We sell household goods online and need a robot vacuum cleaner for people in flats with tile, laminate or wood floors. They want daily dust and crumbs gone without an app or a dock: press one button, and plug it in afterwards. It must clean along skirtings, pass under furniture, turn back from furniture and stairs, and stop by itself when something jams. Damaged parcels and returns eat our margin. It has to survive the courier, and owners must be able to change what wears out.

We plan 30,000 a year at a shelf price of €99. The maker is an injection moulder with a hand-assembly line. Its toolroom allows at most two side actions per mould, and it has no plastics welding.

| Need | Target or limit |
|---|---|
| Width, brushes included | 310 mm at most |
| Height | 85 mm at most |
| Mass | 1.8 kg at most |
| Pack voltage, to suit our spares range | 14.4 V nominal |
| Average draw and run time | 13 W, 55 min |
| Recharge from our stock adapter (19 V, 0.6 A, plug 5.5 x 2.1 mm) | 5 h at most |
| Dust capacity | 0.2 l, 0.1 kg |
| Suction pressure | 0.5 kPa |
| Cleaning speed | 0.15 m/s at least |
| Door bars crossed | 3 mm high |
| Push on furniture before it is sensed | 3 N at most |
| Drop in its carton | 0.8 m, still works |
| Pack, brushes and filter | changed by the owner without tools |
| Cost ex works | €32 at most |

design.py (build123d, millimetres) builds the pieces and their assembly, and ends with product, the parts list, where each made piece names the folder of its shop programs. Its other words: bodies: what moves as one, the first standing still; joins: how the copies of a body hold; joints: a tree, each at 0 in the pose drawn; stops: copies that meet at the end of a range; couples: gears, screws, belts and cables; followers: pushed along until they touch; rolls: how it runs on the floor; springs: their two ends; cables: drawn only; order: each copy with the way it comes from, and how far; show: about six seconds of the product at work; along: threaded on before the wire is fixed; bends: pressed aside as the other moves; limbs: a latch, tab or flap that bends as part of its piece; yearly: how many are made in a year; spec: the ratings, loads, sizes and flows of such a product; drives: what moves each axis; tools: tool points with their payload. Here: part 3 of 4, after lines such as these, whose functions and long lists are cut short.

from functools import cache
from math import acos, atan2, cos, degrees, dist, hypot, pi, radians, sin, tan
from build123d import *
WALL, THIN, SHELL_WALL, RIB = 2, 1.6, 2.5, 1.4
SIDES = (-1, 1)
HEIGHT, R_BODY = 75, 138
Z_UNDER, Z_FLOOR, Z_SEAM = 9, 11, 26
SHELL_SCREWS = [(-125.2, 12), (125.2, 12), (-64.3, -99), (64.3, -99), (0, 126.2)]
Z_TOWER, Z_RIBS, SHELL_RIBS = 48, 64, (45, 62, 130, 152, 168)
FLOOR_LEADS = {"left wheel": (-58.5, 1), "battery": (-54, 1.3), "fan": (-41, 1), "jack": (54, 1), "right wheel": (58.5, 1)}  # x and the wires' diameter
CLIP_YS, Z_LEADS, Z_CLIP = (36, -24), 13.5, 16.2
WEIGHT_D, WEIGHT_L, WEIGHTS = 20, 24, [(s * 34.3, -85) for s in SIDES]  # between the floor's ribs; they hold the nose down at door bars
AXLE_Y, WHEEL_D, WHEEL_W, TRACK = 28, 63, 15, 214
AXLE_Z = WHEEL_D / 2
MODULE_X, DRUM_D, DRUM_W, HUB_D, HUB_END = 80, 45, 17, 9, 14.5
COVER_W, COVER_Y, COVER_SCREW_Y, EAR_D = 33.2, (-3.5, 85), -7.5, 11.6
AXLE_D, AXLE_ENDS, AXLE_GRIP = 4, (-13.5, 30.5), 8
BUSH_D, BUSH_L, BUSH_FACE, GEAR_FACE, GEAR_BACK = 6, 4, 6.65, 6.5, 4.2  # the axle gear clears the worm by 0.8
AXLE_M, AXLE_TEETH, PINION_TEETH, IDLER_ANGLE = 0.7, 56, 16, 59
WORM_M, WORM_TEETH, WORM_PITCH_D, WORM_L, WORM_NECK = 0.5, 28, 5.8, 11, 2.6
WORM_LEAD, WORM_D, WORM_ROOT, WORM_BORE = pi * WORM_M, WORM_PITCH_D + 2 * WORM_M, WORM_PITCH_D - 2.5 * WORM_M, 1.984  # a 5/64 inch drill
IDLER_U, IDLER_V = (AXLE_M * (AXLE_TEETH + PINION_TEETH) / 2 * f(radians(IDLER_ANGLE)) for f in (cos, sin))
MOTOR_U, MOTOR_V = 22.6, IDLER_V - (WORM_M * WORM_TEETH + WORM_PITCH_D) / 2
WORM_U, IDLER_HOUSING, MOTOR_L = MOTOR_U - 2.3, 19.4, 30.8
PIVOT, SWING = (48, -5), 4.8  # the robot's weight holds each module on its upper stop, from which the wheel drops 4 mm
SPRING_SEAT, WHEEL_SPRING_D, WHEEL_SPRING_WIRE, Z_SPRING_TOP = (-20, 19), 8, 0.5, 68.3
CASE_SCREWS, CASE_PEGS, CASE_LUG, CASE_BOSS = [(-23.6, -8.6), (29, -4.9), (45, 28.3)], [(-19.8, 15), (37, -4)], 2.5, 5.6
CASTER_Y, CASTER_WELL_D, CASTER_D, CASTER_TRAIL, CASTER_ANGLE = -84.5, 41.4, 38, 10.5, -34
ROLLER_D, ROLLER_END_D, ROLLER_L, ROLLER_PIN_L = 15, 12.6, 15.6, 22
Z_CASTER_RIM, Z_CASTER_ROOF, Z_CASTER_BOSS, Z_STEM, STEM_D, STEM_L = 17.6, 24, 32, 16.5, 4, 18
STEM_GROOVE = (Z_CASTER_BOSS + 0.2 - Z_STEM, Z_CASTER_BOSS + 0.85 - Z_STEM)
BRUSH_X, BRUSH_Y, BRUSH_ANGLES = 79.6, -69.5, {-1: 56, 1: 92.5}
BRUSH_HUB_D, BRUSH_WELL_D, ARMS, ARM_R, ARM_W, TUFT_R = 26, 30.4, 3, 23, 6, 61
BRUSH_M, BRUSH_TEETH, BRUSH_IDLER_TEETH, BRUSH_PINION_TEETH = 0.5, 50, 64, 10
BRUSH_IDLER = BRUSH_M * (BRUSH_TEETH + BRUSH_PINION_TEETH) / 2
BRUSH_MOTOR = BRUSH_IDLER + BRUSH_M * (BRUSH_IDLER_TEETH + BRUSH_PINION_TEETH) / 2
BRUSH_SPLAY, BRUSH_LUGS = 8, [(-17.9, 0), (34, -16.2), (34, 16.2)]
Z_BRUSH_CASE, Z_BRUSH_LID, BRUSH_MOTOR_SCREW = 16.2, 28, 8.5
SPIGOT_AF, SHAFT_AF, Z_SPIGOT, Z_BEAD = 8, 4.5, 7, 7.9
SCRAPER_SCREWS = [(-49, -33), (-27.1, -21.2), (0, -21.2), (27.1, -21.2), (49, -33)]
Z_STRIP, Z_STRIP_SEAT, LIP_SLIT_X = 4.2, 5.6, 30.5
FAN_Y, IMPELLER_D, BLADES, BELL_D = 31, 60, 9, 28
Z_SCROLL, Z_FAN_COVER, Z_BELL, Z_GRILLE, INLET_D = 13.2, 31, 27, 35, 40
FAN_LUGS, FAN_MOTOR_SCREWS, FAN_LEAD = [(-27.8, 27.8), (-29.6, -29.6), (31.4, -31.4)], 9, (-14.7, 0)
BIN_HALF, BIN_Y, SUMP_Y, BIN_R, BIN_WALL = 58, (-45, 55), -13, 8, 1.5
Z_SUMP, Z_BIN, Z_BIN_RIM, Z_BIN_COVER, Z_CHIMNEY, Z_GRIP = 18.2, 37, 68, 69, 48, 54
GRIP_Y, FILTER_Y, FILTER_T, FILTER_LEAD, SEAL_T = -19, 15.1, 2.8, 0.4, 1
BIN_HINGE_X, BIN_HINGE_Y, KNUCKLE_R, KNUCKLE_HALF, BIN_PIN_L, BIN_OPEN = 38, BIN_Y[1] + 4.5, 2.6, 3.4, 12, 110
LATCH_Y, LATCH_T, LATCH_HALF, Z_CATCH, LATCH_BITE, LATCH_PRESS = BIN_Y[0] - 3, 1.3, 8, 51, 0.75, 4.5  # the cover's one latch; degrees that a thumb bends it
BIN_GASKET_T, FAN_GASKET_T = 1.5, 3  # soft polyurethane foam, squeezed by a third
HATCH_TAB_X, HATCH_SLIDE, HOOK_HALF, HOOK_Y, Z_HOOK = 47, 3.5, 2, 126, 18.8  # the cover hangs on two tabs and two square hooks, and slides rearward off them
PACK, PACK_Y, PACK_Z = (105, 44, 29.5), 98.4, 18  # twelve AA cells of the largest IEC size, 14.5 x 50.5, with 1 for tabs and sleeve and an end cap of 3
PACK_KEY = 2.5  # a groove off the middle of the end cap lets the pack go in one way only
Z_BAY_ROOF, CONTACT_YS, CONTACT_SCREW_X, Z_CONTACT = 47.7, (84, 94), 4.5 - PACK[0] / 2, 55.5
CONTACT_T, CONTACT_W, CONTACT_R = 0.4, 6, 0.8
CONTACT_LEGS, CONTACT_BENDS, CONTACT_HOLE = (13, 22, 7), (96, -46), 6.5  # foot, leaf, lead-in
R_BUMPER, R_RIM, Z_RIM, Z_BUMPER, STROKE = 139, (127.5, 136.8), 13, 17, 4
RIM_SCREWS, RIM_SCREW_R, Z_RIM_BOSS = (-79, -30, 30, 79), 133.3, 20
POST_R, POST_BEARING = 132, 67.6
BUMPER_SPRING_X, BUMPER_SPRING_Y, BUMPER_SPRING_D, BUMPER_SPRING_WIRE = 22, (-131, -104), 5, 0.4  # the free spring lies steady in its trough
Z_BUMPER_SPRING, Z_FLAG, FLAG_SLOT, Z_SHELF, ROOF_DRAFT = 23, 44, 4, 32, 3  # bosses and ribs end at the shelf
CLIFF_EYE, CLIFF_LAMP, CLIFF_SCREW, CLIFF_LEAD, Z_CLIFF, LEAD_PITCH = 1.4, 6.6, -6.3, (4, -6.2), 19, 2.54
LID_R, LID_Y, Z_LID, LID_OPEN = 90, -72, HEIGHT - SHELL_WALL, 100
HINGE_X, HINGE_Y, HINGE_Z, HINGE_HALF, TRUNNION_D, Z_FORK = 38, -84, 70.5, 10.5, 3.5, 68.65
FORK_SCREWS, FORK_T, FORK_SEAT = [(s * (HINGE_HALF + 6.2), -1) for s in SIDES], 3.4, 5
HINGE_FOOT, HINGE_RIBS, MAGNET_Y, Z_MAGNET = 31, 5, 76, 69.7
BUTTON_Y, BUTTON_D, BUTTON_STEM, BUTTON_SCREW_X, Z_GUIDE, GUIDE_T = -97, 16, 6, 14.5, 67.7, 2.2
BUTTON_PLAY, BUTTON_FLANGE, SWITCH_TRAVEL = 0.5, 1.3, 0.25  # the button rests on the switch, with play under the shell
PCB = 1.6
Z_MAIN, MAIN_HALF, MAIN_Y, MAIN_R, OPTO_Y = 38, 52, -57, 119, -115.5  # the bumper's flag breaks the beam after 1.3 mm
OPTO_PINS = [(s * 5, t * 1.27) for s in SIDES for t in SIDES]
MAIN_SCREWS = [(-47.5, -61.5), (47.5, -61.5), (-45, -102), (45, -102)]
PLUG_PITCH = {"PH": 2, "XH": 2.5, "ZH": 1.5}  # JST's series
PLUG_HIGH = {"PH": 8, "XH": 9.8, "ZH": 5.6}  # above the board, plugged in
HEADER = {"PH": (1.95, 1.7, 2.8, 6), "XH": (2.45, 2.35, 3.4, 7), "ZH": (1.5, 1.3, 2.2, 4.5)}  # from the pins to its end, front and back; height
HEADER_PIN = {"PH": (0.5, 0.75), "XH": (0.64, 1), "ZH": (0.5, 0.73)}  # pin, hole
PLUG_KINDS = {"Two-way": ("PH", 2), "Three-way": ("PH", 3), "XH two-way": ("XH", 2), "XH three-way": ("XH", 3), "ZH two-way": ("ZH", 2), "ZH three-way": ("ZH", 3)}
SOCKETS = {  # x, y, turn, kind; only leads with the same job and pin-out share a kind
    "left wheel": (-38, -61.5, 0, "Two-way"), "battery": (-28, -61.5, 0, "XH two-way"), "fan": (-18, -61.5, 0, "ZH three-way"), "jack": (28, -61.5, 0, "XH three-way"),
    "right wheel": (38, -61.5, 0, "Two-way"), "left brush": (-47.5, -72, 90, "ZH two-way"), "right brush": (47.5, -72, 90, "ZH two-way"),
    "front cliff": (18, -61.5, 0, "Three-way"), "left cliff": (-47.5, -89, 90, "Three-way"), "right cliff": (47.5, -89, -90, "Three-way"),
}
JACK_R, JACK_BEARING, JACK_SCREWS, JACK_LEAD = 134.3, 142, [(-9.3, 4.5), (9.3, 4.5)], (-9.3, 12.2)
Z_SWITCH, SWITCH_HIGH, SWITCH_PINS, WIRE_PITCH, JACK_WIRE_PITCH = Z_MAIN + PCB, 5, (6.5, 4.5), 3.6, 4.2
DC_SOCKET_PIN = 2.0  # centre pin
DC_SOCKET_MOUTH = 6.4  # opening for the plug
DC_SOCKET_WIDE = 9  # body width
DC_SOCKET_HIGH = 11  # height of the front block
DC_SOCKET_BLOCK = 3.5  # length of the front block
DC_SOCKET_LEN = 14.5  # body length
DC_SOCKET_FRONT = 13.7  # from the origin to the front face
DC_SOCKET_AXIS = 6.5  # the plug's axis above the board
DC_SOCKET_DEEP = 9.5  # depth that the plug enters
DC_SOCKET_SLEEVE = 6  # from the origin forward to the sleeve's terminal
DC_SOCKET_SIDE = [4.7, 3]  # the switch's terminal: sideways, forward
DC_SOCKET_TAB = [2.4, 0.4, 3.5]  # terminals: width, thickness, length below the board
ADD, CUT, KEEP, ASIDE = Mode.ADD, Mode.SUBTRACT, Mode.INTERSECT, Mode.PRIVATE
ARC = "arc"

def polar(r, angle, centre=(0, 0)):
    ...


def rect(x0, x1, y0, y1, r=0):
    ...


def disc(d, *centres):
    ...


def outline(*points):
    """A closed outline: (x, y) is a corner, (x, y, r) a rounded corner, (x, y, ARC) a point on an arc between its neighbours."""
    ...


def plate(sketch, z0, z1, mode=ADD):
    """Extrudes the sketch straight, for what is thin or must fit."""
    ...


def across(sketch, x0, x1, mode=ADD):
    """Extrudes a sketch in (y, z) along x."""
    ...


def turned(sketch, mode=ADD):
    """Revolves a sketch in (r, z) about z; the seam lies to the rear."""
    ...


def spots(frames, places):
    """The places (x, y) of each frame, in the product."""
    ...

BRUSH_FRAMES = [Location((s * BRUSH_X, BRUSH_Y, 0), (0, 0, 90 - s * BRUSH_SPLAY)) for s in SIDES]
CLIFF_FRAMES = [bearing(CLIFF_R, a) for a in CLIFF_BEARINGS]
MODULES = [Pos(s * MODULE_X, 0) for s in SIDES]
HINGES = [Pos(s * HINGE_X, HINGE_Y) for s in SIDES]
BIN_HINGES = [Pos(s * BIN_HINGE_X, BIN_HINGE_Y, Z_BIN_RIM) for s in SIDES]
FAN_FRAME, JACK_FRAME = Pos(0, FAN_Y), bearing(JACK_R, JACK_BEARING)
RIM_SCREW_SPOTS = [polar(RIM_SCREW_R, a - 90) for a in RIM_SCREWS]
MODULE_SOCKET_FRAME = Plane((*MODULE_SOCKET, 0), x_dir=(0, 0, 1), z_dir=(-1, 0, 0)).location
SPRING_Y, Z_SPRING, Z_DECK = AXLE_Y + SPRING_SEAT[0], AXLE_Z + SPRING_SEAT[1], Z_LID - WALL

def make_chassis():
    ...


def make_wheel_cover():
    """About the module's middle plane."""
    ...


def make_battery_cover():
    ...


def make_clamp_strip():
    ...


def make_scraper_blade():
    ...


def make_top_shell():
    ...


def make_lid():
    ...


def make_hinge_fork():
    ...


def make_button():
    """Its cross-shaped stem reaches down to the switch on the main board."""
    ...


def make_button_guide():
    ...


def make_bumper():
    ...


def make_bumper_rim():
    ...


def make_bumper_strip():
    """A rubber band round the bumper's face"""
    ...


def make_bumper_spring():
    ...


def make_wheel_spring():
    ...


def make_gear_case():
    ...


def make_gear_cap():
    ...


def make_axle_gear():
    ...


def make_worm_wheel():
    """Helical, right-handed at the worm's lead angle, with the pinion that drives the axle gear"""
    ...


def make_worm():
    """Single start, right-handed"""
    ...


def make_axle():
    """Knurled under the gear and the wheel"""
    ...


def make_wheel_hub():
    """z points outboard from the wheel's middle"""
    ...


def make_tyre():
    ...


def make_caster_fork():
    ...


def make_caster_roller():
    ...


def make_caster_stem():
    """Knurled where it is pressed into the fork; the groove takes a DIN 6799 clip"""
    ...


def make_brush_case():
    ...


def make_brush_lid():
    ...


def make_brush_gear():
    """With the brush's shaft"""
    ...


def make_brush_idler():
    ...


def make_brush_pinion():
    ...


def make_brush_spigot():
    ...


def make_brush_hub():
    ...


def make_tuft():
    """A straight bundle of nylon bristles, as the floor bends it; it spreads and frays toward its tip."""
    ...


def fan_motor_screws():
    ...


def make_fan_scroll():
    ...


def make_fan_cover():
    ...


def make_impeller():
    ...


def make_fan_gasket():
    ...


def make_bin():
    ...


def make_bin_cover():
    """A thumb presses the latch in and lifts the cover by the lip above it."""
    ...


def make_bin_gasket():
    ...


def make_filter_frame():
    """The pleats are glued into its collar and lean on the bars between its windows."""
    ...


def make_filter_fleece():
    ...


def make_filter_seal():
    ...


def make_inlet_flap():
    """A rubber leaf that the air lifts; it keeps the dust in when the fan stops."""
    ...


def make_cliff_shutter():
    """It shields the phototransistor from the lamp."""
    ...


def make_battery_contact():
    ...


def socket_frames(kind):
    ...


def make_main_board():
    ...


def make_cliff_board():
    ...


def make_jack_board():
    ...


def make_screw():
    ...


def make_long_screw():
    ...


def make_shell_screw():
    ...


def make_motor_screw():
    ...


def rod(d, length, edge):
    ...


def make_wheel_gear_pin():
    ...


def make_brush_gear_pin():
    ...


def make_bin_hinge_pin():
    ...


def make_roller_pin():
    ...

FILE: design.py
def make_axle_bush():
    with BuildPart() as bush:
        add(rod(BUSH_D, BUSH_L, 0.3))
        plate(disc(AXLE_D), 0, BUSH_L, CUT)
    return bush.part


def make_magnet():
    return rod(6, 3, 0.15)


def make_nose_weight():
    return rod(WEIGHT_D, WEIGHT_L, 0.5)


def make_stem_clip():
    with BuildPart() as clip:
        plate(disc(7) - disc(3.2) - outline((0, -1.35), (1, -1.35), (4, -2.2), (4, 2.2), (1, 1.35), (0, 1.35)), 0, 0.6)
    return clip.part


def can_motor(d, flats, length, cap, tabs, boss_d, boss_h, screws=()):
    """A brushed motor without its shaft; its front lies on z = 0."""
    with BuildPart() as motor:
        plate(disc(d) & rect(-d, d, -flats / 2, flats / 2), cap - length, 0)
        fillet(motor.faces().sort_by(Axis.Z)[-1].edges(), 0.9)
        plate(disc(d - 1) & rect(-d, d, 0.5 - flats / 2, flats / 2 - 0.5), -length, cap - length)
        plate(disc(boss_d), -length - tabs / 2, boss_h)
        plate(disc(2.04), -boss_h - 1, boss_h, CUT)
        for s in SIDES:
            plate(rect(s * 0.33 * d - 0.2, s * 0.33 * d + 0.2, -1.2, 1.2), -length - tabs, -length)
        for x in screws:
            plate(disc(2, (x, 0)), -3, 0, CUT)
    return motor.part


def motor_shaft(inside, length):
    """Its knurl, 2.1 over the ridges, is drawn plain"""
    with BuildPart() as shaft:
        plate(disc(2), -inside, length)
        chamfer(shaft.edges().group_by(Axis.Z)[-1], 0.2)
    return shaft.part


def make_wheel_motor():
    return can_motor(24.2, 18.3, MOTOR_L, 6, 3.5, 8, 2)


def make_wheel_motor_shaft():
    return motor_shaft(2.9, 10)


def make_brush_motor():
    return can_motor(24.4, 30, 12.3, 2.5, 2.5, 6, 1.2, [s * BRUSH_MOTOR_SCREW for s in SIDES])


def make_brush_motor_shaft():
    return motor_shaft(2.1, 8)


def make_fan_stator():
    base = Z_SCROLL + THIN
    with BuildPart() as stator:
        plate(disc(6), Z_SCROLL, base)
        plate(disc(26), base, base + 2.2)
        plate(disc(24), base + 2.2, Z_BELL - 1.6)
        plate(disc(3.06), base + 1, Z_BELL, CUT)
        plate(disc(2, *fan_motor_screws()), base, base + 3.5, CUT)
    return stator.part


def make_fan_rotor():
    base = Z_SCROLL + THIN
    with BuildPart() as rotor:
        plate(disc(BELL_D), base + 2.7, Z_BELL)
        chamfer(rotor.edges().group_by(Axis.Z)[-1], 0.4)
        plate(disc(24.6), base + 2.7, Z_BELL - 1, CUT)
        plate(disc(3), base + 1.05, Z_BELL - 1)
    return rotor.part


def make_battery():
    with BuildPart() as pack:
        across(rect(-PACK[1] / 2, PACK[1] / 2, 0, PACK[2], 7), -PACK[0] / 2, PACK[0] / 2)
        plate(rect(-PACK[0] / 2, 2 - PACK[0] / 2, PACK_KEY - 1.3, PACK_KEY + 1.3), 0, PACK[2], CUT)
    return pack.part


def diode_3mm():
    with BuildPart() as lamp:
        turned(outline((0, 0), (1.9, 0), (1.9, 1), (1.5, 1), (1.5, 3.7), (1.06, 4.76, ARC), (0, 5.2)))
        plate(disc(0.5, *[(s * LEAD_PITCH / 2, 0) for s in SIDES]), -2.6, 0)
    return lamp.part


def make_cliff_lamp():
    return diode_3mm()


def make_cliff_phototransistor():
    return diode_3mm()


def make_switch():
    with BuildPart() as body:
        plate(rect(-3, 3, -3, 3), 0, 3.5)
        plate(disc(3.7), 2.45, 3.5, CUT)
        with GridLocations(*SWITCH_PINS, 2, 2):
            plate(rect(-0.3, 0.3, -0.35, 0.35), -3.5, 1.3)
    return body.part


def make_switch_plunger():
    with BuildPart() as plunger:
        plate(disc(3.5), 2.7, SWITCH_HIGH)
    return plunger.part


def make_optocoupler():
    with BuildPart() as fork:
        plate(rect(-6.6, 6.6, -3, 3), 0, 10.8)
        plate(rect(-2.5, 2.5, -3, 3), 2.3, 10.8, CUT)
        plate(disc(0.5, *OPTO_PINS), -3, 0)
    return fork.part


def socket_pins(kind):
    series, ways = PLUG_KINDS[kind]
    return [((k - (ways - 1) / 2) * PLUG_PITCH[series], 0) for k in range(ways)]


def socket(kind):
    """A JST header, keyed by the slot in its front wall."""
    series, pins = PLUG_KINDS[kind][0], socket_pins(kind)
    (end, face, back, high), last = HEADER[series], pins[-1][0]
    with BuildPart() as header:
        plate(rect(-last - end, last + end, -back, face), 0, high)
        plate(rect(0.5 - last - end, last + end - 0.5, 0.5 - back, face - 0.5) + rect(0.45 - last, last - 0.45, 0, face), 1.3, high, CUT)
        plate(disc(HEADER_PIN[series][0], *pins), -3.4, high - 1)
    return header.part


def plug(kind):
    series, pins = PLUG_KINDS[kind][0], socket_pins(kind)
    (end, face, back, high), last = HEADER[series], pins[-1][0]
    half = last + end - 0.05
    with BuildPart() as housing:
        plate(rect(0.5 - half, half - 0.5, 0.55 - back, face - 0.55) + rect(0.55 - last, last - 0.55, 0, face), 1.3, high)
        plate(rect(-half, half, -back, face), high, PLUG_HIGH[series])
        plate(disc(HEADER_PIN[series][0] - 0.02, *pins), 1.3, high - 0.7, CUT)
    return housing.part


def make_two_way_socket():
    return socket("Two-way")


def make_three_way_socket():
    return socket("Three-way")


def make_xh_two_way_socket():
    return socket("XH two-way")


def make_xh_three_way_socket():
    return socket("XH three-way")


def make_zh_two_way_socket():
    return socket("ZH two-way")


def make_zh_three_way_socket():
    return socket("ZH three-way")


def make_two_way_plug():
    return plug("Two-way")


def make_three_way_plug():
    return plug("Three-way")


def make_xh_two_way_plug():
    return plug("XH two-way")


def make_xh_three_way_plug():
    return plug("XH three-way")


def make_zh_two_way_plug():
    return plug("ZH two-way")


def make_zh_three_way_plug():
    return plug("ZH three-way")


def make_dc_socket_body():
    back = DC_SOCKET_LEN - DC_SOCKET_FRONT
    with BuildPart() as body:
        with Locations((0, DC_SOCKET_BLOCK / 2 - DC_SOCKET_FRONT, DC_SOCKET_HIGH / 2)):
            Box(DC_SOCKET_WIDE, DC_SOCKET_BLOCK, DC_SOCKET_HIGH)
        with Locations((0, back, DC_SOCKET_AXIS / 2)):
            Box(DC_SOCKET_WIDE, DC_SOCKET_LEN - 1, DC_SOCKET_AXIS, align=(Align.CENTER, Align.MAX, Align.CENTER))
        with Locations(Location((0, back, DC_SOCKET_AXIS), (90, 0, 0))):
            Cylinder(0.9 * (DC_SOCKET_HIGH - DC_SOCKET_AXIS), DC_SOCKET_LEN - 1, align=(Align.CENTER, Align.CENTER, Align.MIN))  # round back
        with Locations(Location((0, -DC_SOCKET_FRONT, DC_SOCKET_AXIS), (90, 0, 0))):
            Cylinder(DC_SOCKET_MOUTH / 2, DC_SOCKET_DEEP, align=(Align.CENTER, Align.CENTER, Align.MAX), mode=Mode.SUBTRACT)
        side, ahead = DC_SOCKET_SIDE
        with Locations((side, -ahead, 0)):
            Box(2 * DC_SOCKET_TAB[1], DC_SOCKET_TAB[0], 2 * DC_SOCKET_TAB[2], mode=Mode.SUBTRACT)  # room for the switch's terminal
    return body.part


def make_dc_socket_metal():
    wide, thick, long = DC_SOCKET_TAB
    side, ahead = DC_SOCKET_SIDE
    with BuildPart() as metal:
        with Locations(Location((0, DC_SOCKET_DEEP - DC_SOCKET_FRONT, DC_SOCKET_AXIS), (90, 0, 0))):
            Cylinder(DC_SOCKET_PIN / 2, DC_SOCKET_DEEP - 1, align=(Align.CENTER, Align.CENTER, Align.MIN))
            fillet(metal.edges().group_by(Axis.Y)[0], 0.3 * DC_SOCKET_PIN)
        with Locations((0, 0, -long / 2), (0, -DC_SOCKET_SLEEVE, -long / 2)):
            Box(wide, thick, long)
        with Locations((side, -ahead, 0)):
            Box(thick, wide, 2 * long)
    return metal.part


# ---------------------------------------------------------------- places

FLIP = Rot(180, 0, 0)


def meshed(angle, count, other, toward):
    """The turn of a gear of `other` teeth that lies in the direction `toward` from one of `count` teeth, turned by angle."""
    return toward + 180 + 180 / other - (angle - toward) * count / other


def upward(places, z):
    """Screws driven from below, their heads bearing at z."""
    return [Pos(x, y, z) * FLIP for x, y in places]


def downward(places, z):
    return [Pos(x, y, z) for x, y in places]


CASES = [Plane((s * MODULE_X, AXLE_Y, AXLE_Z), x_dir=(0, 1, 0), z_dir=(1, 0, 0)).location for s in SIDES]
WHEELS = [Pos(s * TRACK / 2, AXLE_Y, AXLE_Z) * Rot(0, 90 * s, 0) for s in SIDES]
IDLER_TURN = meshed(IDLER_ANGLE, AXLE_TEETH, PINION_TEETH, IDLER_ANGLE)
LOWEST_TOOTH = (IDLER_TURN - 270 + 180 / WORM_TEETH) % (360 / WORM_TEETH) - 180 / WORM_TEETH
WORM_TURN = -360 * (WORM_U - IDLER_U - WORM_M * WORM_TEETH / 2 * radians(LOWEST_TOOTH)) / WORM_LEAD
MOTORS = [Plane((s * MODULE_X, AXLE_Y + MOTOR_U, AXLE_Z + MOTOR_V), x_dir=(0, 0, 1), z_dir=(0, -1, 0)).location for s in SIDES]
MODULE_SOCKETS = [case * MODULE_SOCKET_FRAME for case in CASES]
BRUSHES = [Location((s * BRUSH_X, BRUSH_Y, 0), (0, 0, BRUSH_ANGLES[s])) for s in SIDES]
BRUSH_IDLER_TURNS = [meshed(BRUSH_ANGLES[s] - 90 + s * BRUSH_SPLAY, BRUSH_TEETH, BRUSH_PINION_TEETH, 0) for s in SIDES]
BRUSH_MOTORS = [frame * Pos(BRUSH_MOTOR, 0, Z_BRUSH_LID + THIN) * Rot(0, 0, 90) * FLIP for frame in BRUSH_FRAMES]
CASTER = Location((0, CASTER_Y, 0), (0, 0, CASTER_ANGLE))
ROLLER = CASTER * Pos(CASTER_TRAIL, 0, ROLLER_D / 2) * Rot(90, 0, 0)
FILTER = Pos(0, FILTER_Y, Z_BIN + BIN_WALL) * Rot(90, 0, 0)
FLAP = Pos(0, BIN_Y[0] + 2.2, Z_CHIMNEY)
JACK = JACK_FRAME * Pos(0, DC_SOCKET_FRONT, Z_SEAM + PCB)

if __name__ == "__main__":
    screw, long_screw, shell_screw, motor_screw = make_screw(), make_long_screw(), make_shell_screw(), make_motor_screw()
    copies = lambda piece, places: [place * piece for place in places]
    assembly = Compound(children=[
        make_chassis(),  # Chassis-1
        *copies(make_nose_weight(), downward(WEIGHTS, Z_FLOOR)),  # Nose weight

        make_top_shell(),  # Top shell-1
        *copies(shell_screw, upward(SHELL_SCREWS, Z_TOWER - WALL)),  # Shell screw
        make_lid(),  # Lid-1
        *copies(make_hinge_fork(), HINGES),  # Hinge fork
        *copies(long_screw, upward(spots(HINGES, FORK_SCREWS), Z_FORK - FORK_SEAT)),  # Fork screw
        *copies(make_magnet(), [Pos(0, MAGNET_Y, Z_MAGNET), Pos(0, MAGNET_Y, Z_MAGNET - 3.2)]),  # Magnet
        Pos(0, BUTTON_Y) * make_button(),  # Button-1
        Pos(0, BUTTON_Y) * make_button_guide(),  # Button guide-1
        Pos(0, BUTTON_Y, Z_SWITCH) * make_switch(),  # Switch-1
        Pos(0, BUTTON_Y, Z_SWITCH) * make_switch_plunger(),  # Switch plunger-1
        *copies(screw, upward([(s * BUTTON_SCREW_X, BUTTON_Y) for s in SIDES], Z_GUIDE - GUIDE_T)),  # Button guide screw
        make_bumper(),  # Bumper-1
        make_bumper_strip(),  # Bumper strip-1
        make_bumper_rim(),  # Bumper rim-1
        *copies(screw, upward(RIM_SCREW_SPOTS, Z_RIM_BOSS - 1.7)),  # Rim screw
        *copies(make_bumper_spring(), [Pos(s * BUMPER_SPRING_X, BUMPER_SPRING_Y[1], Z_BUMPER_SPRING) * Rot(90, 0, 0) for s in SIDES]),  # Bumper spring
        *copies(make_gear_case(), CASES),  # Gear case
        *copies(make_gear_cap(), CASES),  # Gear cap
        *copies(long_screw, [case * Pos(u, v, CASE_LUG) for case in CASES for u, v in CASE_SCREWS]),  # Case screw
        *copies(make_wheel_motor(), MOTORS),  # Wheel motor
        *copies(make_wheel_motor_shaft(), MOTORS),  # Wheel motor shaft
        *copies(make_worm(), [motor * Pos(0, 0, MOTOR_U - WORM_U) * Rot(0, 0, WORM_TURN) for motor in MOTORS]),  # Worm
        *copies(make_worm_wheel(), [case * Pos(IDLER_U, IDLER_V) * Rot(0, 0, IDLER_TURN) for case in CASES]),  # Worm wheel
        *copies(make_wheel_gear_pin(), [case * Pos(IDLER_U, IDLER_V, -8) for case in CASES]),  # Wheel gear pin
        *copies(make_axle_bush(), [case * Pos(0, 0, z) for case in CASES for z in (-BUSH_FACE - BUSH_L, BUSH_FACE)]),  # Axle bush
        *copies(make_axle_gear(), [case * Rot(0, 0, IDLER_ANGLE) for case in CASES]),  # Axle gear
        *copies(make_axle(), [CASES[0] * FLIP, CASES[1]]),  # Axle
        *copies(make_wheel_hub(), WHEELS),  # Wheel hub
        *copies(make_tyre(), WHEELS),  # Tyre
        *copies(make_wheel_spring(), downward(spots(MODULES, [(0, SPRING_Y)]), Z_SPRING)),  # Wheel spring
        *copies(make_wheel_cover(), MODULES),  # Wheel cover
        *copies(screw, upward(spots(MODULES, [(0, COVER_SCREW_Y)]), Z_FLOOR - 0.2)),  # Cover screw
        CASTER * make_caster_fork(),  # Caster fork-1
        CASTER * Pos(0, 0, Z_STEM) * make_caster_stem(),  # Caster stem-1
        CASTER * Pos(0, 0, Z_STEM + STEM_GROOVE[0]) * make_stem_clip(),  # Stem clip-1
        ROLLER * make_caster_roller(),  # Caster roller-1
        ROLLER * Pos(0, 0, -ROLLER_PIN_L / 2) * make_roller_pin(),  # Roller pin-1
        *copies(make_brush_case(), BRUSH_FRAMES),  # Brush case
        *copies(make_brush_lid(), BRUSH_FRAMES),  # Brush case lid
        *copies(long_screw, downward(spots(BRUSH_FRAMES, BRUSH_LUGS), Z_BRUSH_LID + THIN)),  # Brush case screw
        *copies(make_brush_motor(), BRUSH_MOTORS),  # Brush motor
        *copies(make_brush_motor_shaft(), BRUSH_MOTORS),  # Brush motor shaft
        *copies(motor_screw, upward(spots(BRUSH_FRAMES, [(BRUSH_MOTOR, s * BRUSH_MOTOR_SCREW) for s in SIDES]), Z_BRUSH_LID)),  # Brush motor screw
        *copies(make_brush_pinion(), [f * Pos(BRUSH_MOTOR, 0) * Rot(0, 0, meshed(a, BRUSH_IDLER_TEETH, BRUSH_PINION_TEETH, 0)) for f, a in zip(BRUSH_FRAMES, BRUSH_IDLER_TURNS)]),  # Brush pinion
        *copies(make_brush_idler(), [f * Pos(BRUSH_IDLER, 0) * Rot(0, 0, a) for f, a in zip(BRUSH_FRAMES, BRUSH_IDLER_TURNS)]),  # Brush idler
        *copies(make_brush_gear_pin(), [f * Pos(BRUSH_IDLER, 0, 17) for f in BRUSH_FRAMES]),  # Brush gear pin
        *copies(make_brush_gear(), BRUSHES),  # Brush gear
        *copies(make_brush_spigot(), BRUSHES),  # Brush spigot
        *copies(screw, upward(spots(BRUSHES, [(0, 0)]), Z_SPIGOT)),  # Spigot screw
        *copies(make_brush_hub(), BRUSHES),  # Brush hub
        *copies(make_tuft(), [brush * Rot(0, 0, 360 / ARMS * k) for brush in BRUSHES for k in range(ARMS)]),  # Tuft
        make_scraper_blade(),  # Scraper blade-1
        make_clamp_strip(),  # Clamp strip-1
        *copies(screw, upward(SCRAPER_SCREWS, Z_STRIP_SEAT)),  # Strip screw
        FAN_FRAME * make_fan_scroll(),  # Fan scroll-1
        FAN_FRAME * make_fan_stator(),  # Fan motor stator-1
        FAN_FRAME * make_fan_rotor(),  # Fan motor rotor-1
        *copies(motor_screw, upward(spots([FAN_FRAME], fan_motor_screws()), Z_SCROLL)),  # Fan motor screw
        FAN_FRAME * make_impeller(),  # Impeller-1
        FAN_FRAME * make_fan_cover(),  # Fan cover-1
        *copies(long_screw, downward(spots([FAN_FRAME], FAN_LUGS), Z_FAN_COVER + THIN)),  # Fan screw
        FAN_FRAME * Pos(0, 0, Z_GRILLE) * make_fan_gasket(),  # Fan gasket-1
        make_bin(),  # Bin-1
        FLAP * make_inlet_flap(),  # Inlet flap-1
        FILTER * Pos(0, 0, -FILTER_T) * make_filter_frame(),  # Filter frame-1
        FILTER * Pos(0, 0, RIB - FILTER_T) * make_filter_fleece(),  # Filter fleece-1
        FILTER * make_filter_seal(),  # Filter seal-1
        make_bin_cover(),  # Bin cover-1
        *copies(make_bin_hinge_pin(), [hinge * Rot(0, 90, 0) * Pos(0, 0, -BIN_PIN_L / 2) for hinge in BIN_HINGES]),  # Bin hinge pin
        Pos(0, 0, Z_BIN_COVER - BIN_GASKET_T) * make_bin_gasket(),  # Bin gasket-1
        Pos(0, PACK_Y, PACK_Z) * make_battery(),  # Battery-1
        *copies(make_battery_contact(), [Pos(CONTACT_SCREW_X, y, Z_CONTACT) for y in CONTACT_YS]),  # Battery contact
        *copies(screw, downward([(CONTACT_SCREW_X, y) for y in CONTACT_YS], Z_CONTACT + CONTACT_T)),  # Contact screw
        make_battery_cover(),  # Battery cover-1
        Pos(0, 0, Z_MAIN) * make_main_board(),  # Main board-1
        *copies(screw, downward(MAIN_SCREWS, Z_MAIN + PCB)),  # Main board screw
        Pos(0, OPTO_Y, Z_MAIN + PCB) * make_optocoupler(),  # Bumper optocoupler-1
        *copies(make_two_way_socket(), socket_frames("Two-way") + MODULE_SOCKETS),  # Two-way socket
        *copies(make_three_way_socket(), socket_frames("Three-way")),  # Three-way socket
        *copies(make_xh_two_way_socket(), socket_frames("XH two-way")),  # XH two-way socket
        *copies(make_xh_three_way_socket(), socket_frames("XH three-way")),  # XH three-way socket
        *copies(make_zh_two_way_socket(), socket_frames("ZH two-way")),  # ZH two-way socket
        *copies(make_zh_three_way_socket(), socket_frames("ZH three-way")),  # ZH three-way socket
        *copies(make_two_way_plug(), socket_frames("Two-way") + MODULE_SOCKETS),  # Two-way plug
        *copies(make_three_way_plug(), socket_frames("Three-way")),  # Three-way plug
        *copies(make_xh_two_way_plug(), socket_frames("XH two-way")),  # XH two-way plug
        *copies(make_xh_three_way_plug(), socket_frames("XH three-way")),  # XH three-way plug
        *copies(make_zh_two_way_plug(), socket_frames("ZH two-way")),  # ZH two-way plug
        *copies(make_zh_three_way_plug(), socket_frames("ZH three-way")),  # ZH three-way plug
        *copies(make_cliff_shutter(), CLIFF_FRAMES),  # Cliff shutter
        *copies(make_cliff_board(), [f * Pos(0, 0, Z_CLIFF) for f in CLIFF_FRAMES]),  # Cliff board
        *copies(make_cliff_lamp(), [f * Pos(CLIFF_LAMP, 0, Z_CLIFF) * FLIP for f in CLIFF_FRAMES]),  # Cliff lamp
        *copies(make_cliff_phototransistor(), [f * Pos(CLIFF_EYE, 0, Z_CLIFF) * FLIP for f in CLIFF_FRAMES]),  # Cliff phototransistor
        *copies(screw, downward(spots(CLIFF_FRAMES, [(CLIFF_SCREW, 0)]), Z_CLIFF + PCB)),  # Cliff board screw
        JACK_FRAME * Pos(0, 0, Z_SEAM) * make_jack_board(),  # Jack board-1
        JACK * make_dc_socket_body(),  # Charging jack-1
        JACK * make_dc_socket_metal(),  # Charging jack contacts-1
        *copies(screw, downward(spots([JACK_FRAME], JACK_SCREWS), Z_SEAM + PCB)),  # Jack board screw
    ])


# ---------------------------------------------------------------- product

CASE_GREY, BLACK, TREAD_GREY = "#4c4c4e plastic", "#2c2c2e plastic", "#3a3a3c rubber"
UP, DOWN, FORWARD, REARWARD = [0, 0, 1], [0, 0, -1], [0, -1, 0], [0, 1, 0]
NAMED = {1: "left", 2: "right"}
COLOURS = [f"{colour} plastic" for colour in ("red", "black", "yellow")]


def made(name, material, finish, **more):
    return {name: {"folder": name.lower().replace(" ", "_"), "material": material, "finish": finish, **more}}


def bought(names, what, **more):
    return {name: {"bought": what, **more} for name in names.split(", ")}


def some(name, first, last=None):
    return [f"{name}-{k}" for k in range(first, (last or first) + 1)]


def tapped(places, z0, z1):
    return [{"male": False, "d": 2, "pitch": 0.4, "from": [x, y, z0], "to": [x, y, z1]} for x, y in places]


def point(frame, *place):
    return list((frame * Pos(*place)).position)


def put(names, way=None, travel=30, **more):
    return {"put": names.split(", ") if isinstance(names, str) else names, **({"from": way, "travel": travel} if way else {}), **more}


def group(name, *steps):
    return {"group": name, "steps": list(steps)}


WHEEL_MOTOR = "small brushed DC motor 280, 12 V, 9500 rpm, with knurled shaft and suppression capacitors"
BRUSH_MOTOR_NAME = "small brushed DC motor 300, 6 V, 5000 rpm, with knurled shaft and suppression capacitors"
FAN_MOTOR = "brushless outer-rotor fan motor 28 x 12 with built-in driver, 12 V 0.6 A 7.1 W, 9500 rpm"
SWITCH = "tactile switch 6 x 6 x 5, through-hole, 1.6 N"
JACK_NAME = "DC barrel socket 5.5 x 2.1, for boards, 24 V 2.5 A"
JST = {"PH": ("PH-K", "PHR", "2 A 100 V", 0.06), "XH": ("XH-A", "XHP", "3 A 250 V", 0.11), "ZH": ("ZR-3.4", "ZHR", "1 A 50 V", 0.03)}  # header, housing, rating, grams a way
sockets, plugs = ([copy for kind in PLUG_KINDS for copy in some(f"{kind} {part}", 1, len(socket_frames(kind)))] for part in ("socket", "plug"))

pieces = {
    **made("Chassis", "ABS", CASE_GREY), **made("Top shell", "ABS", BLACK), **made("Lid", "ABS", BLACK), **made("Hinge fork", "acetal (POM)", "white plastic"),
    **made("Button", "PC", "clear"), **made("Button guide", "ABS", "white plastic"), **made("Bumper", "ABS", BLACK), **made("Bumper rim", "ABS", CASE_GREY), **made("Bumper strip", "rubber", TREAD_GREY),
    **made("Bumper spring", "spring steel", "blackened steel"), **made("Wheel spring", "spring steel", "steel"),
    **made("Gear case", "ABS", BLACK), **made("Gear cap", "ABS", BLACK), **made("Worm", "brass C360", "brass"), **made("Worm wheel", "PA6", "white plastic"),
    **made("Axle gear", "acetal (POM)", "white plastic"), **made("Axle", "cold-heading steel C10C", "nickel"), **made("Wheel hub", "ABS", BLACK), **made("Tyre", "TPE", TREAD_GREY),
    **made("Wheel cover", "ABS", CASE_GREY), **made("Caster fork", "acetal (POM)", CASE_GREY), **made("Caster roller", "PA6", "#3e3e40 plastic"),
    **made("Caster stem", "cold-heading steel C10C", "nickel"), **made("Brush case", "PA6", BLACK), **made("Brush case lid", "ABS", BLACK),
    **made("Brush pinion", "acetal (POM)", "white plastic"), **made("Brush idler", "PA6", "white plastic"), **made("Brush gear", "acetal (POM)", "white plastic"),
    **made("Brush spigot", "acetal (POM)", BLACK), **made("Brush hub", "TPE", TREAD_GREY), **made("Scraper blade", "TPE", "black rubber"), **made("Clamp strip", "ABS", CASE_GREY),
    **made("Fan scroll", "ABS", BLACK), **made("Fan cover", "ABS", BLACK), **made("Impeller", "ABS", BLACK), **made("Fan gasket", "foam", "black foam"),
    **made("Bin", "ABS", "clear"), **made("Bin cover", "ABS", "clear"), **made("Bin gasket", "foam", "black foam"), **made("Inlet flap", "rubber", "black rubber"),
    **made("Filter frame", "ABS", "grey plastic"), **made("Filter seal", "felt", "white felt"), **made("Battery cover", "ABS", CASE_GREY),
    **made("Battery contact", "phosphor bronze", "nickel", flexible=True), **made("Cliff shutter", "ABS", "#5a5a5c plastic"),
    **made("Main board", "FR4", "green plastic"), **made("Cliff board", "FR4", "green plastic"), **made("Jack board", "FR4", "green plastic"),
    **bought("Button guide screw, Rim screw, Cover screw, Spigot screw, Strip screw, Contact screw, Main board screw, Cliff board screw, Jack board screw", "TAPPING 2.2x6.5", finish="nickel"),
    **bought("Fork screw, Case screw, Brush case screw, Fan screw", "TAPPING 2.2x9.5", finish="nickel"), **bought("Shell screw", "TAPPING 2.9x9.5", finish="nickel"),
    **bought("Brush motor screw, Fan motor screw", "ISO7045 M2x4"),  # with a dry locking patch, since liquid thread lock cracks ABS
    **bought("Magnet", "MAGNET 6x3"), **bought("Stem clip", "DIN6799 3.2"),
    **bought("Nose weight", "steel slug 20 x 24, sawn from round bar and zinc-plated", material="steel", finish="zinc steel", grams=59),
    **bought("Wheel gear pin", "ISO2338 2x16"), **bought("Brush gear pin, Bin hinge pin", "ISO2338 2x12"), **bought("Roller pin", "ISO2338 3x22", finish="chrome"),
    **bought("Axle bush", "sintered bronze bush 4 x 6 x 4, oil-soaked", material="sintered bronze", finish="bronze", grams=0.42),
    **bought("Wheel motor", WHEEL_MOTOR, material="steel", finish="zinc steel", grams=41.5), **bought("Wheel motor shaft", WHEEL_MOTOR, material="steel", finish="steel", grams=0.3),
    **bought("Brush motor", BRUSH_MOTOR_NAME, material="steel", finish="zinc steel", grams=21.6, threads=tapped([(s * BRUSH_MOTOR_SCREW, 0) for s in SIDES], 0, -3)),
    **bought("Brush motor shaft", BRUSH_MOTOR_NAME, material="steel", finish="steel", grams=0.24),
    **bought("Fan motor stator", FAN_MOTOR, material="steel", finish="copper", grams=24, threads=tapped(fan_motor_screws(), Z_SCROLL + THIN, Z_SCROLL + THIN + 3.5)),
    **bought("Fan motor rotor", FAN_MOTOR, material="steel", finish="zinc steel", grams=13),
    **bought("Battery", "Ni-MH battery pack 14.4 V 1.1 Ah, 12 AA cells, with thermal cut-out and end contacts", material="steel", finish="#707478 plastic", grams=270),
    **bought("Filter fleece", "pleated microfibre filter medium 0.5, pleats 12 deep at 6 pitch, cut from the pleat pack", material="felt", finish="white felt", grams=1),
    **bought("Tuft", "nylon bristle filament 0.2, one cut bundle", material="PA6", finish="white plastic", grams=0.35, flexible=True),
    **bought("Cliff lamp", "infrared LED 3 mm, 940 nm, 20 mA 0.03 W", material="epoxy", finish="clear", grams=0.1),
    **bought("Cliff phototransistor", "infrared phototransistor 3 mm", material="epoxy", finish="black plastic", grams=0.1),
    **bought("Bumper optocoupler", "slotted optocoupler ITR9608, 5 mm gap, 20 mA", material="PC", finish="black plastic", grams=0.7),
    **bought("Switch", SWITCH, material="pa6", finish="black plastic", grams=0.25), **bought("Switch plunger", SWITCH, material="pom", finish="grey plastic", grams=0.03),
    **bought("Charging jack", JACK_NAME, material="pbt", finish="black plastic", grams=1.23), **bought("Charging jack contacts", JACK_NAME, material="brass, nickel-plated", finish="nickel", grams=0.42),
}
for kind, (series, ways) in PLUG_KINDS.items():
    header, housing, rating, grams = JST[series]
    pieces |= bought(f"{kind} socket", f"JST {series} header B{ways}B-{header}, {rating}", material="pa6", finish="white plastic", grams=grams * ways)
    pieces |= bought(f"{kind} plug", f"JST {series} housing {housing}-{ways} with crimped contacts, {rating}", material="pa6", finish="white plastic", grams=grams * ways)

bodies = {
    "chassis": ["Chassis-1"],
    "lid": ["Lid-1", "Magnet-1"],
    "button": ["Button-1"],
    "plunger": ["Switch plunger-1"],
    "bumper": ["Bumper-1", "Bumper strip-1", "Bumper rim-1", *some("Rim screw", 1, 4)],
    "caster": ["Caster fork-1", "Caster stem-1", "Stem clip-1", "Roller pin-1"],
    "roller": ["Caster roller-1"],
    "impeller": ["Impeller-1", "Fan motor rotor-1"],
    "bin": ["Bin-1", "Inlet flap-1", "Filter frame-1", "Filter fleece-1", "Filter seal-1", *some("Bin hinge pin", 1, 2)],
    "bin cover": ["Bin cover-1", "Bin gasket-1"],
}
joins = [
    ["Magnet-1", "Lid-1", "glue"], ["Magnet-2", "Top shell-1", "glue"], ["Switch-1", "Main board-1", "solder"], ["Charging jack-1", "Jack board-1", "solder"],
    ["Bumper strip-1", "Bumper-1", "glue"], ["Caster stem-1", "Caster fork-1", "press"], ["Roller pin-1", "Caster fork-1", "snap"], ["Stem clip-1", "Caster stem-1", "snap"],
    ["Impeller-1", "Fan motor rotor-1", "glue"], ["Fan gasket-1", "Fan cover-1", "glue"], ["Inlet flap-1", "Bin-1", "glue"], ["Filter fleece-1", "Filter frame-1", "glue"],
    ["Filter seal-1", "Filter frame-1", "glue"], ["Bin gasket-1", "Bin cover-1", "glue"], ["Battery cover-1", "Chassis-1", "snap"],
    *[[pin, "Bin-1", "press"] for pin in some("Bin hinge pin", 1, 2)],
    *[[weight, "Chassis-1", "glue"] for weight in some("Nose weight", 1, 2)],
    *[[f"{part}-{k}", f"Cliff board-{k}", "solder"] for part in ("Cliff lamp", "Cliff phototransistor") for k in (1, 2, 3)],
    *[[header, "Main board-1", "solder"] for header in (*sockets, "Bumper optocoupler-1")],
    *[[*pair, "press"] for pair in zip(plugs, sockets)],  # plugs hold by their sprung contacts and pull off by hand
]
joints = [
    # Two magnets keep the lid shut, and it stays open past centre
    {"name": "lid", "type": "hinge", "on": "chassis", "moves": "lid", "at": [0, HINGE_Y, HINGE_Z], "axis": [1, 0, 0], "range": [0, LID_OPEN], "holds_by": "hand"},
    {"name": "button", "type": "slide", "on": "chassis", "moves": "button", "at": [0, BUTTON_Y, HEIGHT], "axis": DOWN, "range": [-BUTTON_PLAY, SWITCH_TRAVEL], "holds_by": "hand"},
    {"name": "plunger", "type": "slide", "on": "chassis", "moves": "plunger", "at": [0, BUTTON_Y, Z_SWITCH + 3], "axis": DOWN, "range": [0, SWITCH_TRAVEL]},
    # A hit from one side rocks the bumper about its far post, which moves the flag half the stroke
    {"name": "bumper", "type": "slide", "on": "chassis", "moves": "bumper", "at": [0, -POST_R, Z_SEAM], "axis": REARWARD, "range": [0, STROKE]},
    {"name": "caster swivel", "type": "hinge", "on": "chassis", "moves": "caster", "at": [0, CASTER_Y, Z_CASTER_ROOF], "axis": UP},
    {"name": "caster roller", "type": "hinge", "on": "caster", "moves": "roller", "at": point(ROLLER, 0, 0), "axis": [*polar(1, CASTER_ANGLE + 90), 0]},
    {"name": "fan", "type": "hinge", "on": "chassis", "moves": "impeller", "at": [0, FAN_Y, Z_BELL], "axis": UP},
    # The ribs of the shut lid hold the bin down on the fan's gasket
    {"name": "bin", "type": "slide", "on": "chassis", "moves": "bin", "at": [0, 0, Z_BIN], "axis": UP, "range": [0, 75], "comes_out": True, "holds_by": "hand", "after": {"lid": LID_OPEN}},
    {"name": "bin cover", "type": "hinge", "on": "bin", "moves": "bin cover", "at": [0, BIN_HINGE_Y, Z_BIN_RIM], "axis": [-1, 0, 0], "range": [0, BIN_OPEN],
     "holds_by": ["Bin cover-1", "Bin-1"], "after": {"lid": LID_OPEN, "bin": 75, "bin latch": LATCH_PRESS}},
]
stops = [
    {"joint": "lid", "at": 0, "between": ["Lid-1", "Top shell-1"]}, {"joint": "lid", "at": LID_OPEN, "between": ["Lid-1", "Top shell-1"]},
    {"joint": "button", "at": -BUTTON_PLAY, "between": ["Button-1", "Top shell-1"]}, {"joint": "button", "at": SWITCH_TRAVEL, "between": ["Button-1", "Switch plunger-1"]},
    {"joint": "plunger", "at": SWITCH_TRAVEL, "between": ["Switch plunger-1", "Switch-1"]},
    {"joint": "bumper", "at": 0, "between": ["Bumper rim-1", "Chassis-1"]}, {"joint": "bumper", "at": STROKE, "between": ["Bumper rim-1", "Chassis-1"]},
    {"joint": "bin", "at": 0, "between": ["Bin-1", "Top shell-1"]},
    {"joint": "bin cover", "at": 0, "between": ["Bin gasket-1", "Bin-1"]}, {"joint": "bin cover", "at": BIN_OPEN, "between": ["Bin cover-1", "Bin-1"]},
]
couples, springs, subassemblies, motor_plugs = [], [], [], []
drives = [{"joint": "fan", "by": ["Fan motor stator-1", "Fan motor rotor-1"], "rated": 0.0045, "peak": 0.008, "speed": 57000}]

for (k, side), s, case, frame in zip(NAMED.items(), SIDES, CASES, BRUSH_FRAMES):
    n = lambda names: [f"{name}-{k}" for name in names.split(", ")]
    case_screws, tufts, x = some("Case screw", 3 * k - 2, 3 * k), some("Tuft", 3 * k - 2, 3 * k), s * MODULE_X
    bushes = some("Axle bush", 2 * k - 1, 2 * k)
    header, housing = (f"Two-way {part}-{len(socket_frames('Two-way')) + k}" for part in ("socket", "plug"))
    motor_plugs.append(housing)
    bodies |= {
        f"{side} module": n("Gear case, Gear cap, Wheel motor, Wheel gear pin") + case_screws + bushes + [header, housing], f"{side} wheel": n("Axle, Axle gear, Wheel hub, Tyre"),
        f"{side} worm wheel": n("Worm wheel"), f"{side} worm": n("Worm, Wheel motor shaft"),
        f"{side} brush": n("Brush gear, Brush spigot, Spigot screw, Brush hub") + tufts, f"{side} brush idler": n("Brush idler"), f"{side} brush rotor": n("Brush pinion, Brush motor shaft"),
    }
    # The tyre is stretched on, and the brush is pushed on and pulled off by hand
    joins += [[*n(pair), "press"] for pair in ("Worm, Wheel motor shaft", "Wheel gear pin, Gear case", "Axle gear, Axle", "Wheel hub, Axle", "Tyre, Wheel hub",
                                               "Brush pinion, Brush motor shaft", "Brush gear pin, Brush case", "Brush hub, Brush spigot")]
    joins += [[f"Brush hub-{k}", tuft, "overmould"] for tuft in tufts] + [[*pair, "press"] for pair in zip(bushes, n("Gear case, Gear cap"))]
    joins += [[header, f"Gear case-{k}", "glue"], [housing, header, "press"]]
    hinge = lambda name, on, at, axis, **more: {"name": f"{side} {name}", "type": "hinge", "on": on, "moves": f"{side} {name}", "at": at, "axis": axis, **more}
    joints += [
        hinge("suspension", "chassis", point(case, *PIVOT), [-1, 0, 0], moves=f"{side} module", range=[-SWING, 0], lifted=True),
        hinge("wheel", f"{side} module", point(case, 0, 0), [1, 0, 0]),
        hinge("worm wheel", f"{side} module", point(case, IDLER_U, IDLER_V), [1, 0, 0]),
        hinge("worm", f"{side} module", point(case, MOTOR_U, MOTOR_V), FORWARD),
        hinge("brush", "chassis", point(frame, 0, 0, Z_BRUSH_CASE), [0, 0, -s]),
        hinge("brush idler", "chassis", point(frame, BRUSH_IDLER, 0, 24), [0, 0, -s]),
        hinge("brush rotor", "chassis", point(frame, BRUSH_MOTOR, 0, Z_BRUSH_LID + THIN), [0, 0, -s]),
    ]
    stops += [{"joint": f"{side} suspension", "at": -SWING, "between": n("Gear case, Wheel cover")}, {"joint": f"{side} suspension", "at": 0, "between": [f"Gear case-{k}", "Chassis-1"]}]
    couples += [
        {"follows": f"{side} worm wheel", "drive": f"{side} wheel", "ratio": -AXLE_TEETH / PINION_TEETH, "between": n("Worm wheel, Axle gear")},
        {"follows": f"{side} worm", "drive": f"{side} worm wheel", "ratio": WORM_TEETH, "between": n("Worm, Worm wheel")},
        {"follows": f"{side} brush idler", "drive": f"{side} brush", "ratio": -BRUSH_TEETH / BRUSH_PINION_TEETH, "between": n("Brush idler, Brush gear")},
        {"follows": f"{side} brush rotor", "drive": f"{side} brush idler", "ratio": -BRUSH_IDLER_TEETH / BRUSH_PINION_TEETH, "between": n("Brush pinion, Brush idler")},
    ]
    springs += [
        {"copy": f"Wheel spring-{k}", "from": [f"{side} module", [x, SPRING_Y, Z_SPRING]], "to": ["chassis", [x, SPRING_Y, Z_SPRING_TOP]]},
        {"copy": f"Bumper spring-{k}", "from": ["chassis", [s * BUMPER_SPRING_X, BUMPER_SPRING_Y[1], Z_BUMPER_SPRING]], "to": ["bumper", [s * BUMPER_SPRING_X, BUMPER_SPRING_Y[0], Z_BUMPER_SPRING]]},
    ]
    drives += [
        {"joint": f"{side} wheel", "by": n("Wheel motor, Wheel motor shaft"), "rated": 0.06, "peak": 0.2, "speed": 360},
        {"joint": f"{side} brush", "by": n("Brush motor, Brush motor shaft"), "rated": 0.012, "peak": 0.05, "speed": 780},
    ]
    subassemblies += [
        group(f"{side} motor", put(n("Wheel motor, Wheel motor shaft")), put(n("Worm"), FORWARD, 15)),
        group(f"{side} axle", put(n("Axle")), put(n("Axle gear"), [-s, 0, 0], 25)),
        group(f"{side} wheel", put(n("Wheel hub")), put(n("Tyre"), [-s, 0, 0], 20)),
        group(f"{side} cap", put(n("Gear cap")), put(bushes[1:], [-1, 0, 0], 15)),
        group(f"{side} module", put(n("Gear case")), put(bushes[:1], [1, 0, 0], 15), put(n("Wheel gear pin"), [1, 0, 0]), put([f"@{side} motor"], [1, 0, 0]), put(n("Worm wheel"), [1, 0, 0]),
              put(header, [1, 0, 0], 15), put([f"@{side} axle"], [1, 0, 0], 50), put([f"@{side} cap"], [1, 0, 0], 40), put(case_screws, [1, 0, 0], 20), put([f"@{side} wheel"], [s, 0, 0], 20)),
        group(f"{side} brush motor", put(n("Brush case lid")), put(n("Brush motor, Brush motor shaft"), UP, 15), put(some("Brush motor screw", 2 * k - 1, 2 * k), DOWN, 10), put(n("Brush pinion"), DOWN, 10)),
        group(f"{side} brush drive", put(n("Brush case")), put(n("Brush gear pin"), UP, 15), put(n("Brush gear"), UP, 25), put(n("Brush idler"), UP, 15),
              put(n("Brush spigot"), DOWN, 10), put(n("Spigot screw"), DOWN, 12), put([f"@{side} brush motor"], UP, 12)),
        group(f"{side} brush", put(tufts), put(n("Brush hub"), in_place="poured")),  # the hub is injection-moulded over the tufts
    ]

# Gears and journals get a grease that is safe for plastics before their cases are closed
subassemblies += [
    *[group(f"cliff sensor {k}", put(f"Cliff board-{k}"), put(f"Cliff lamp-{k}, Cliff phototransistor-{k}", DOWN, 8)) for k in (1, 2, 3)],
    group("roller", put("Roller pin-1"), put("Caster roller-1", [*polar(1, CASTER_ANGLE + 90), 0], 22)),
    group("caster", put("Caster fork-1"), put("Caster stem-1", UP, 12), put("@roller", DOWN, 20)),
    group("fan", put("Fan scroll-1"), put("Fan motor stator-1, Fan motor rotor-1", UP, 22), put(some("Fan motor screw", 1, 3), DOWN, 10), put("Impeller-1", UP, 20),
          put("Fan cover-1", UP, 10), put("Fan gasket-1", UP, 10)),
    group("jack", put("Jack board-1"), put("Charging jack-1, Charging jack contacts-1", UP, 10)),
    group("main board", put("Main board-1"), put([*sockets, "Bumper optocoupler-1"], UP, 15), put("Switch-1, Switch plunger-1", UP, 10)),
    group("lid", put("Lid-1"), put("Magnet-1", DOWN, 10)),
    group("bumper", put("Bumper-1"), put("Bumper strip-1", FORWARD, 130)),
    group("filter", put("Filter frame-1"), put("Filter fleece-1", FORWARD, 15), put("Filter seal-1", FORWARD, 15)),
    group("bin cover", put("Bin cover-1"), put("Bin gasket-1", DOWN, 20)),
    group("bin", put("Bin-1"), put("Inlet flap-1", UP, 30), put("@filter", UP, 40),
          put("@bin cover", turn={"at": [0, BIN_Y[0] - THIN, Z_BIN_RIM], "axis": [1, 0, 0], "angle": 3.5}, path=[[0, 0, 25]]),
          put("Bin hinge pin-1", [-1, 0, 0], 15), put("Bin hinge pin-2", [1, 0, 0], 15)),
    group("top", put("Top shell-1"), put("Magnet-2", UP, 15), put("@bin", UP, 75),
          put("@lid", turn={"at": [0, HINGE_Y, HINGE_Z], "axis": [1, 0, 0], "angle": 40}, path=[[0, 14.5, 0], [0, 0, 30]]),
          put(some("Hinge fork", 1, 2), DOWN, 50), put(some("Fork screw", 1, 4), DOWN, 50), put("Button-1", DOWN, 55), put("Button guide-1", DOWN, 50), put(some("Button guide screw", 1, 2), DOWN, 50)),
]
order = [
    *subassemblies, put("Chassis-1"), put("@caster", DOWN, 35), put("Stem clip-1", [*polar(1, CASTER_ANGLE + 180), 0], 10),
    put("Scraper blade-1", DOWN, 10), put("Clamp strip-1", DOWN, 10), put(some("Strip screw", 1, 5), DOWN, 15),
    put(some("Wheel spring", 1, 2), DOWN, 65), put("@left module", DOWN, 70), put("@right module", DOWN, 70), put(motor_plugs, path=[[0, -6.5, 0], [0, 0, -25]]),
    *[put(f"Wheel cover-{k}", turn={"at": [0, COVER_Y[1], Z_UNDER], "axis": [1, 0, 0], "angle": 14}, path=[[0, -4, -1], [0, 0, -25]]) for k in NAMED],
    put(some("Cover screw", 1, 2), DOWN, 15),
    put(some("Nose weight", 1, 2), UP, 50), put("@fan", UP, 60), put(some("Fan screw", 1, 3), UP, 50), put("@left brush drive", UP, 65), put("@right brush drive", UP, 65), put(some("Brush case screw", 1, 6), UP, 50),
    put(some("Cliff shutter", 1, 3), UP, 60), *[put(f"@cliff sensor {k}", UP, 60) for k in (1, 2, 3)], put(some("Cliff board screw", 1, 3), UP, 60),
    put(some("Battery contact", 1, 2), UP, 45), put(some("Contact screw", 1, 2), UP, 30), put("@jack", UP, 50), put(some("Jack board screw", 1, 2), UP, 50),
    put(some("Bumper spring", 1, 2), UP, 55), put("@main board", UP, 40), put(some("Main board screw", 1, 4), UP, 40), put(plugs, UP, 35),
    put("@top", UP, 70), put(some("Shell screw", 1, 5), DOWN, 55),
    put("@bumper", FORWARD, 140), put("Bumper rim-1", DOWN, 25), put(some("Rim screw", 1, 4), DOWN, 20),
    put("Battery-1", DOWN, 45), put("Battery cover-1", path=[[0, HATCH_SLIDE, 0], [0, 0, -25]]),
    put("@left brush", DOWN, 15), put("@right brush", DOWN, 15),
]


def plug_top(socket):
    return Z_MAIN + PCB + PLUG_HIGH[PLUG_KINDS[SOCKETS[socket][3]][0]]

def lead(socket, terminals, heading, *way, body="chassis"):
    """A wire from each terminal of a part, side by side along their way and down into their plug on the main board; a pair takes the outer ways."""
    (x, y, turn, kind), (_, d) = SOCKETS[socket], FLOOR_LEADS.get(socket, (0, 1))
    starts, top = [Vector(p) for p in terminals], Location((x, y, plug_top(socket)), (0, 0, turn))
    pins = socket_pins(kind)[:len(starts) - 1] + socket_pins(kind)[-1:]
    middle = [(starts[0] + starts[-1]) / 2, *map(Vector, way), top.position]
    wires = [[[body, list(start), heading]] for start in starts]
    sideways = starts[-1] - starts[0]
    for before, here, after in zip(middle, middle[1:], middle[2:]):
        ahead = ((here - before).normalized() + (after - here).normalized()).normalized()
        if here.Z == Z_LEADS:  # in a clip the wires lie one above the other
            ahead, sideways = Vector(FORWARD), Vector(UP if sideways.Z > 0 else DOWN)
        sideways = (sideways - ahead * sideways.dot(ahead)).normalized()
        for k, wire in enumerate(wires):
            wire.append(["chassis", list(here + sideways * 1.2 * d * (k - (len(wires) - 1) / 2)), list(ahead)])
    return [{"d": d, "finish": colour, "through": [*wire, ["chassis", point(top, *pin), DOWN]]}
            for wire, pin, colour in zip(wires, pins, COLOURS)]


def pads(frame, place, z, count, pitch=(WIRE_PITCH, 0)):
    return [point(frame, *(at + step * (k - (count - 1) / 2) for at, step in zip(place, pitch)), z) for k in range(count)]


def under_bin(socket):
    """The way forward through the clips beneath the bin's well, and up behind the main board."""
    x, to = FLOOR_LEADS[socket][0], SOCKETS[socket][0]
    return [*[(x, y, Z_LEADS) for y in CLIP_YS], (x, -45, 13.8), (x - (x - to) * 0.15, -52, 22), (x - (x - to) * 0.8, -51.5, plug_top(socket) - 3.6), (to, -56, plug_top(socket) + 4.9)]


# Rails: pack 14.4 V, through a 2 A resettable fuse, the power latch and a series diode; wheels and brushes 8.25 V 2.5 A and fan 12 V 0.6 A, each from a step-down converter; logic 5 V 0.1 A.
# Power latch: the button closes it and the controller holds it. It drops when the robot idles, the pack is at 12 V or the watchdog trips, and the pack then gives under 0.02 mA.
# Charger: 19 V 0.6 A by the jack lead. It feeds the logic through a diode of its own, so it starts on a dead pack, and charges at a constant 0.3 A for 4.7 hours.
# Wheel motors: one reversing bridge each, limited to 0.9 A and ramped at 0.5 m/s2, or braked at 1 where a cliff sensor sees a drop, by the left and right wheel leads, which unplug under the wheel covers.
# Brush motors: one low-side switch, pulsed to 6 V (0.32 A each stalled), by the brush leads; the right lead is crossed at its motor's tabs. Fan: its steady 12 V by the fan lead.
# Plugs: pack XH 2, charger XH 3, wheels PH 2, cliff sensors PH 3, brushes ZH 2, fan ZH 3. No lead fits a socket with another pin-out.
# Each bridge and the brush switch has a shunt that the controller reads: a jam stops the drives within a second and sounds the buzzer.
# Reversing: the controller times it, and backs up no longer than the robot has just driven forward.
# Cliff sensors: a pulsed lamp feed, ground and one input each, by three-core leads. Floor is the difference between the lit and the dark reading, so glare reads as a drop.
# The bumper's optocoupler, the lamps and the button's switch are on the main board. The button starts and stops all drives, and cuts both converters by itself while it is down.
# Soldered wire ends are relieved by a bead of hot-melt, which isn't drawn
cables = [
    *lead("battery", [(CONTACT_SCREW_X + CONTACT_HOLE - 2, y, Z_CONTACT + CONTACT_T) for y in CONTACT_YS], UP, (-44, 83, 62), (-51, 71, 54), (-54, 64, 38), (-54, 56, 21), *under_bin("battery")),
    *lead("jack", pads(JACK_FRAME, JACK_LEAD, Z_SEAM + PCB, 2, (0, -JACK_WIRE_PITCH)), UP, point(JACK_FRAME, *JACK_LEAD, 44), (68, 97, 59), (55, 76, 56), (54, 64, 38), (54, 56, 21), *under_bin("jack")),
    *lead("fan", pads(FAN_FRAME, (-13, 0), Z_SCROLL + 2.4, 2, (0, 1.2)), [-0.5, 0, -0.85], (-19, FAN_Y, 11.6), (-32, FAN_Y - 4, 12), (-41, 12, 12.4), *under_bin("fan")[1:]),
    *lead("front cliff", pads(CLIFF_FRAMES[1], CLIFF_LEAD, Z_CLIFF + PCB, 3), UP, (5, -115, 27), (8, -106, 32), (16, -80, 32), (18, -58, 32.5), (18, -51.5, 41), (18, -56, 52.5)),
]
for side, s, wheel, header, brush, cliff in zip(NAMED.values(), SIDES, MOTORS, MODULE_SOCKETS, BRUSH_MOTORS, CLIFF_FRAMES[::2]):
    module, pins, tabs = f"{side} module", pads(header, (0, 0), -3.4, 2, (-s * PLUG_PITCH["PH"], 0)), pads(wheel, (0, 0), -MOTOR_L - 3, 2, (16, 0))
    for k, (pin, tab, colour) in enumerate(zip(pins, tabs, COLOURS)):
        cables.append({"d": 1, "finish": colour, "through": [[module, pin, REARWARD], [module, [s * (75.5 - 2.5 * k), 85, 27 + 4 * k], UP], [module, tab, [s, 0, 0]]]})
    slack = (s * 76, 59.5, 18.5), (s * 68, 58, 18), (s * 61, 55, 16.5)
    cables += lead(f"{side} wheel", pads(header, (0, 0), PLUG_HIGH["PH"], 2, (-s * PLUG_PITCH["PH"], 0)), FORWARD, *slack, *under_bin(f"{side} wheel"), body=module)
    cables += lead(f"{side} brush", pads(brush, (0, 0), -14.8, 2, (-s * 16, 0)), UP, (s * 76, -48, 50), (s * 62, -62, 54), (s * 51, -70, 52))
    cables += lead(f"{side} cliff", pads(cliff, CLIFF_LEAD, Z_CLIFF + PCB, 3), UP, (s * 112, -25, 32), (s * 103, -43, 46), (s * 80, -76, 52), (s * 56, -89.5, 53))
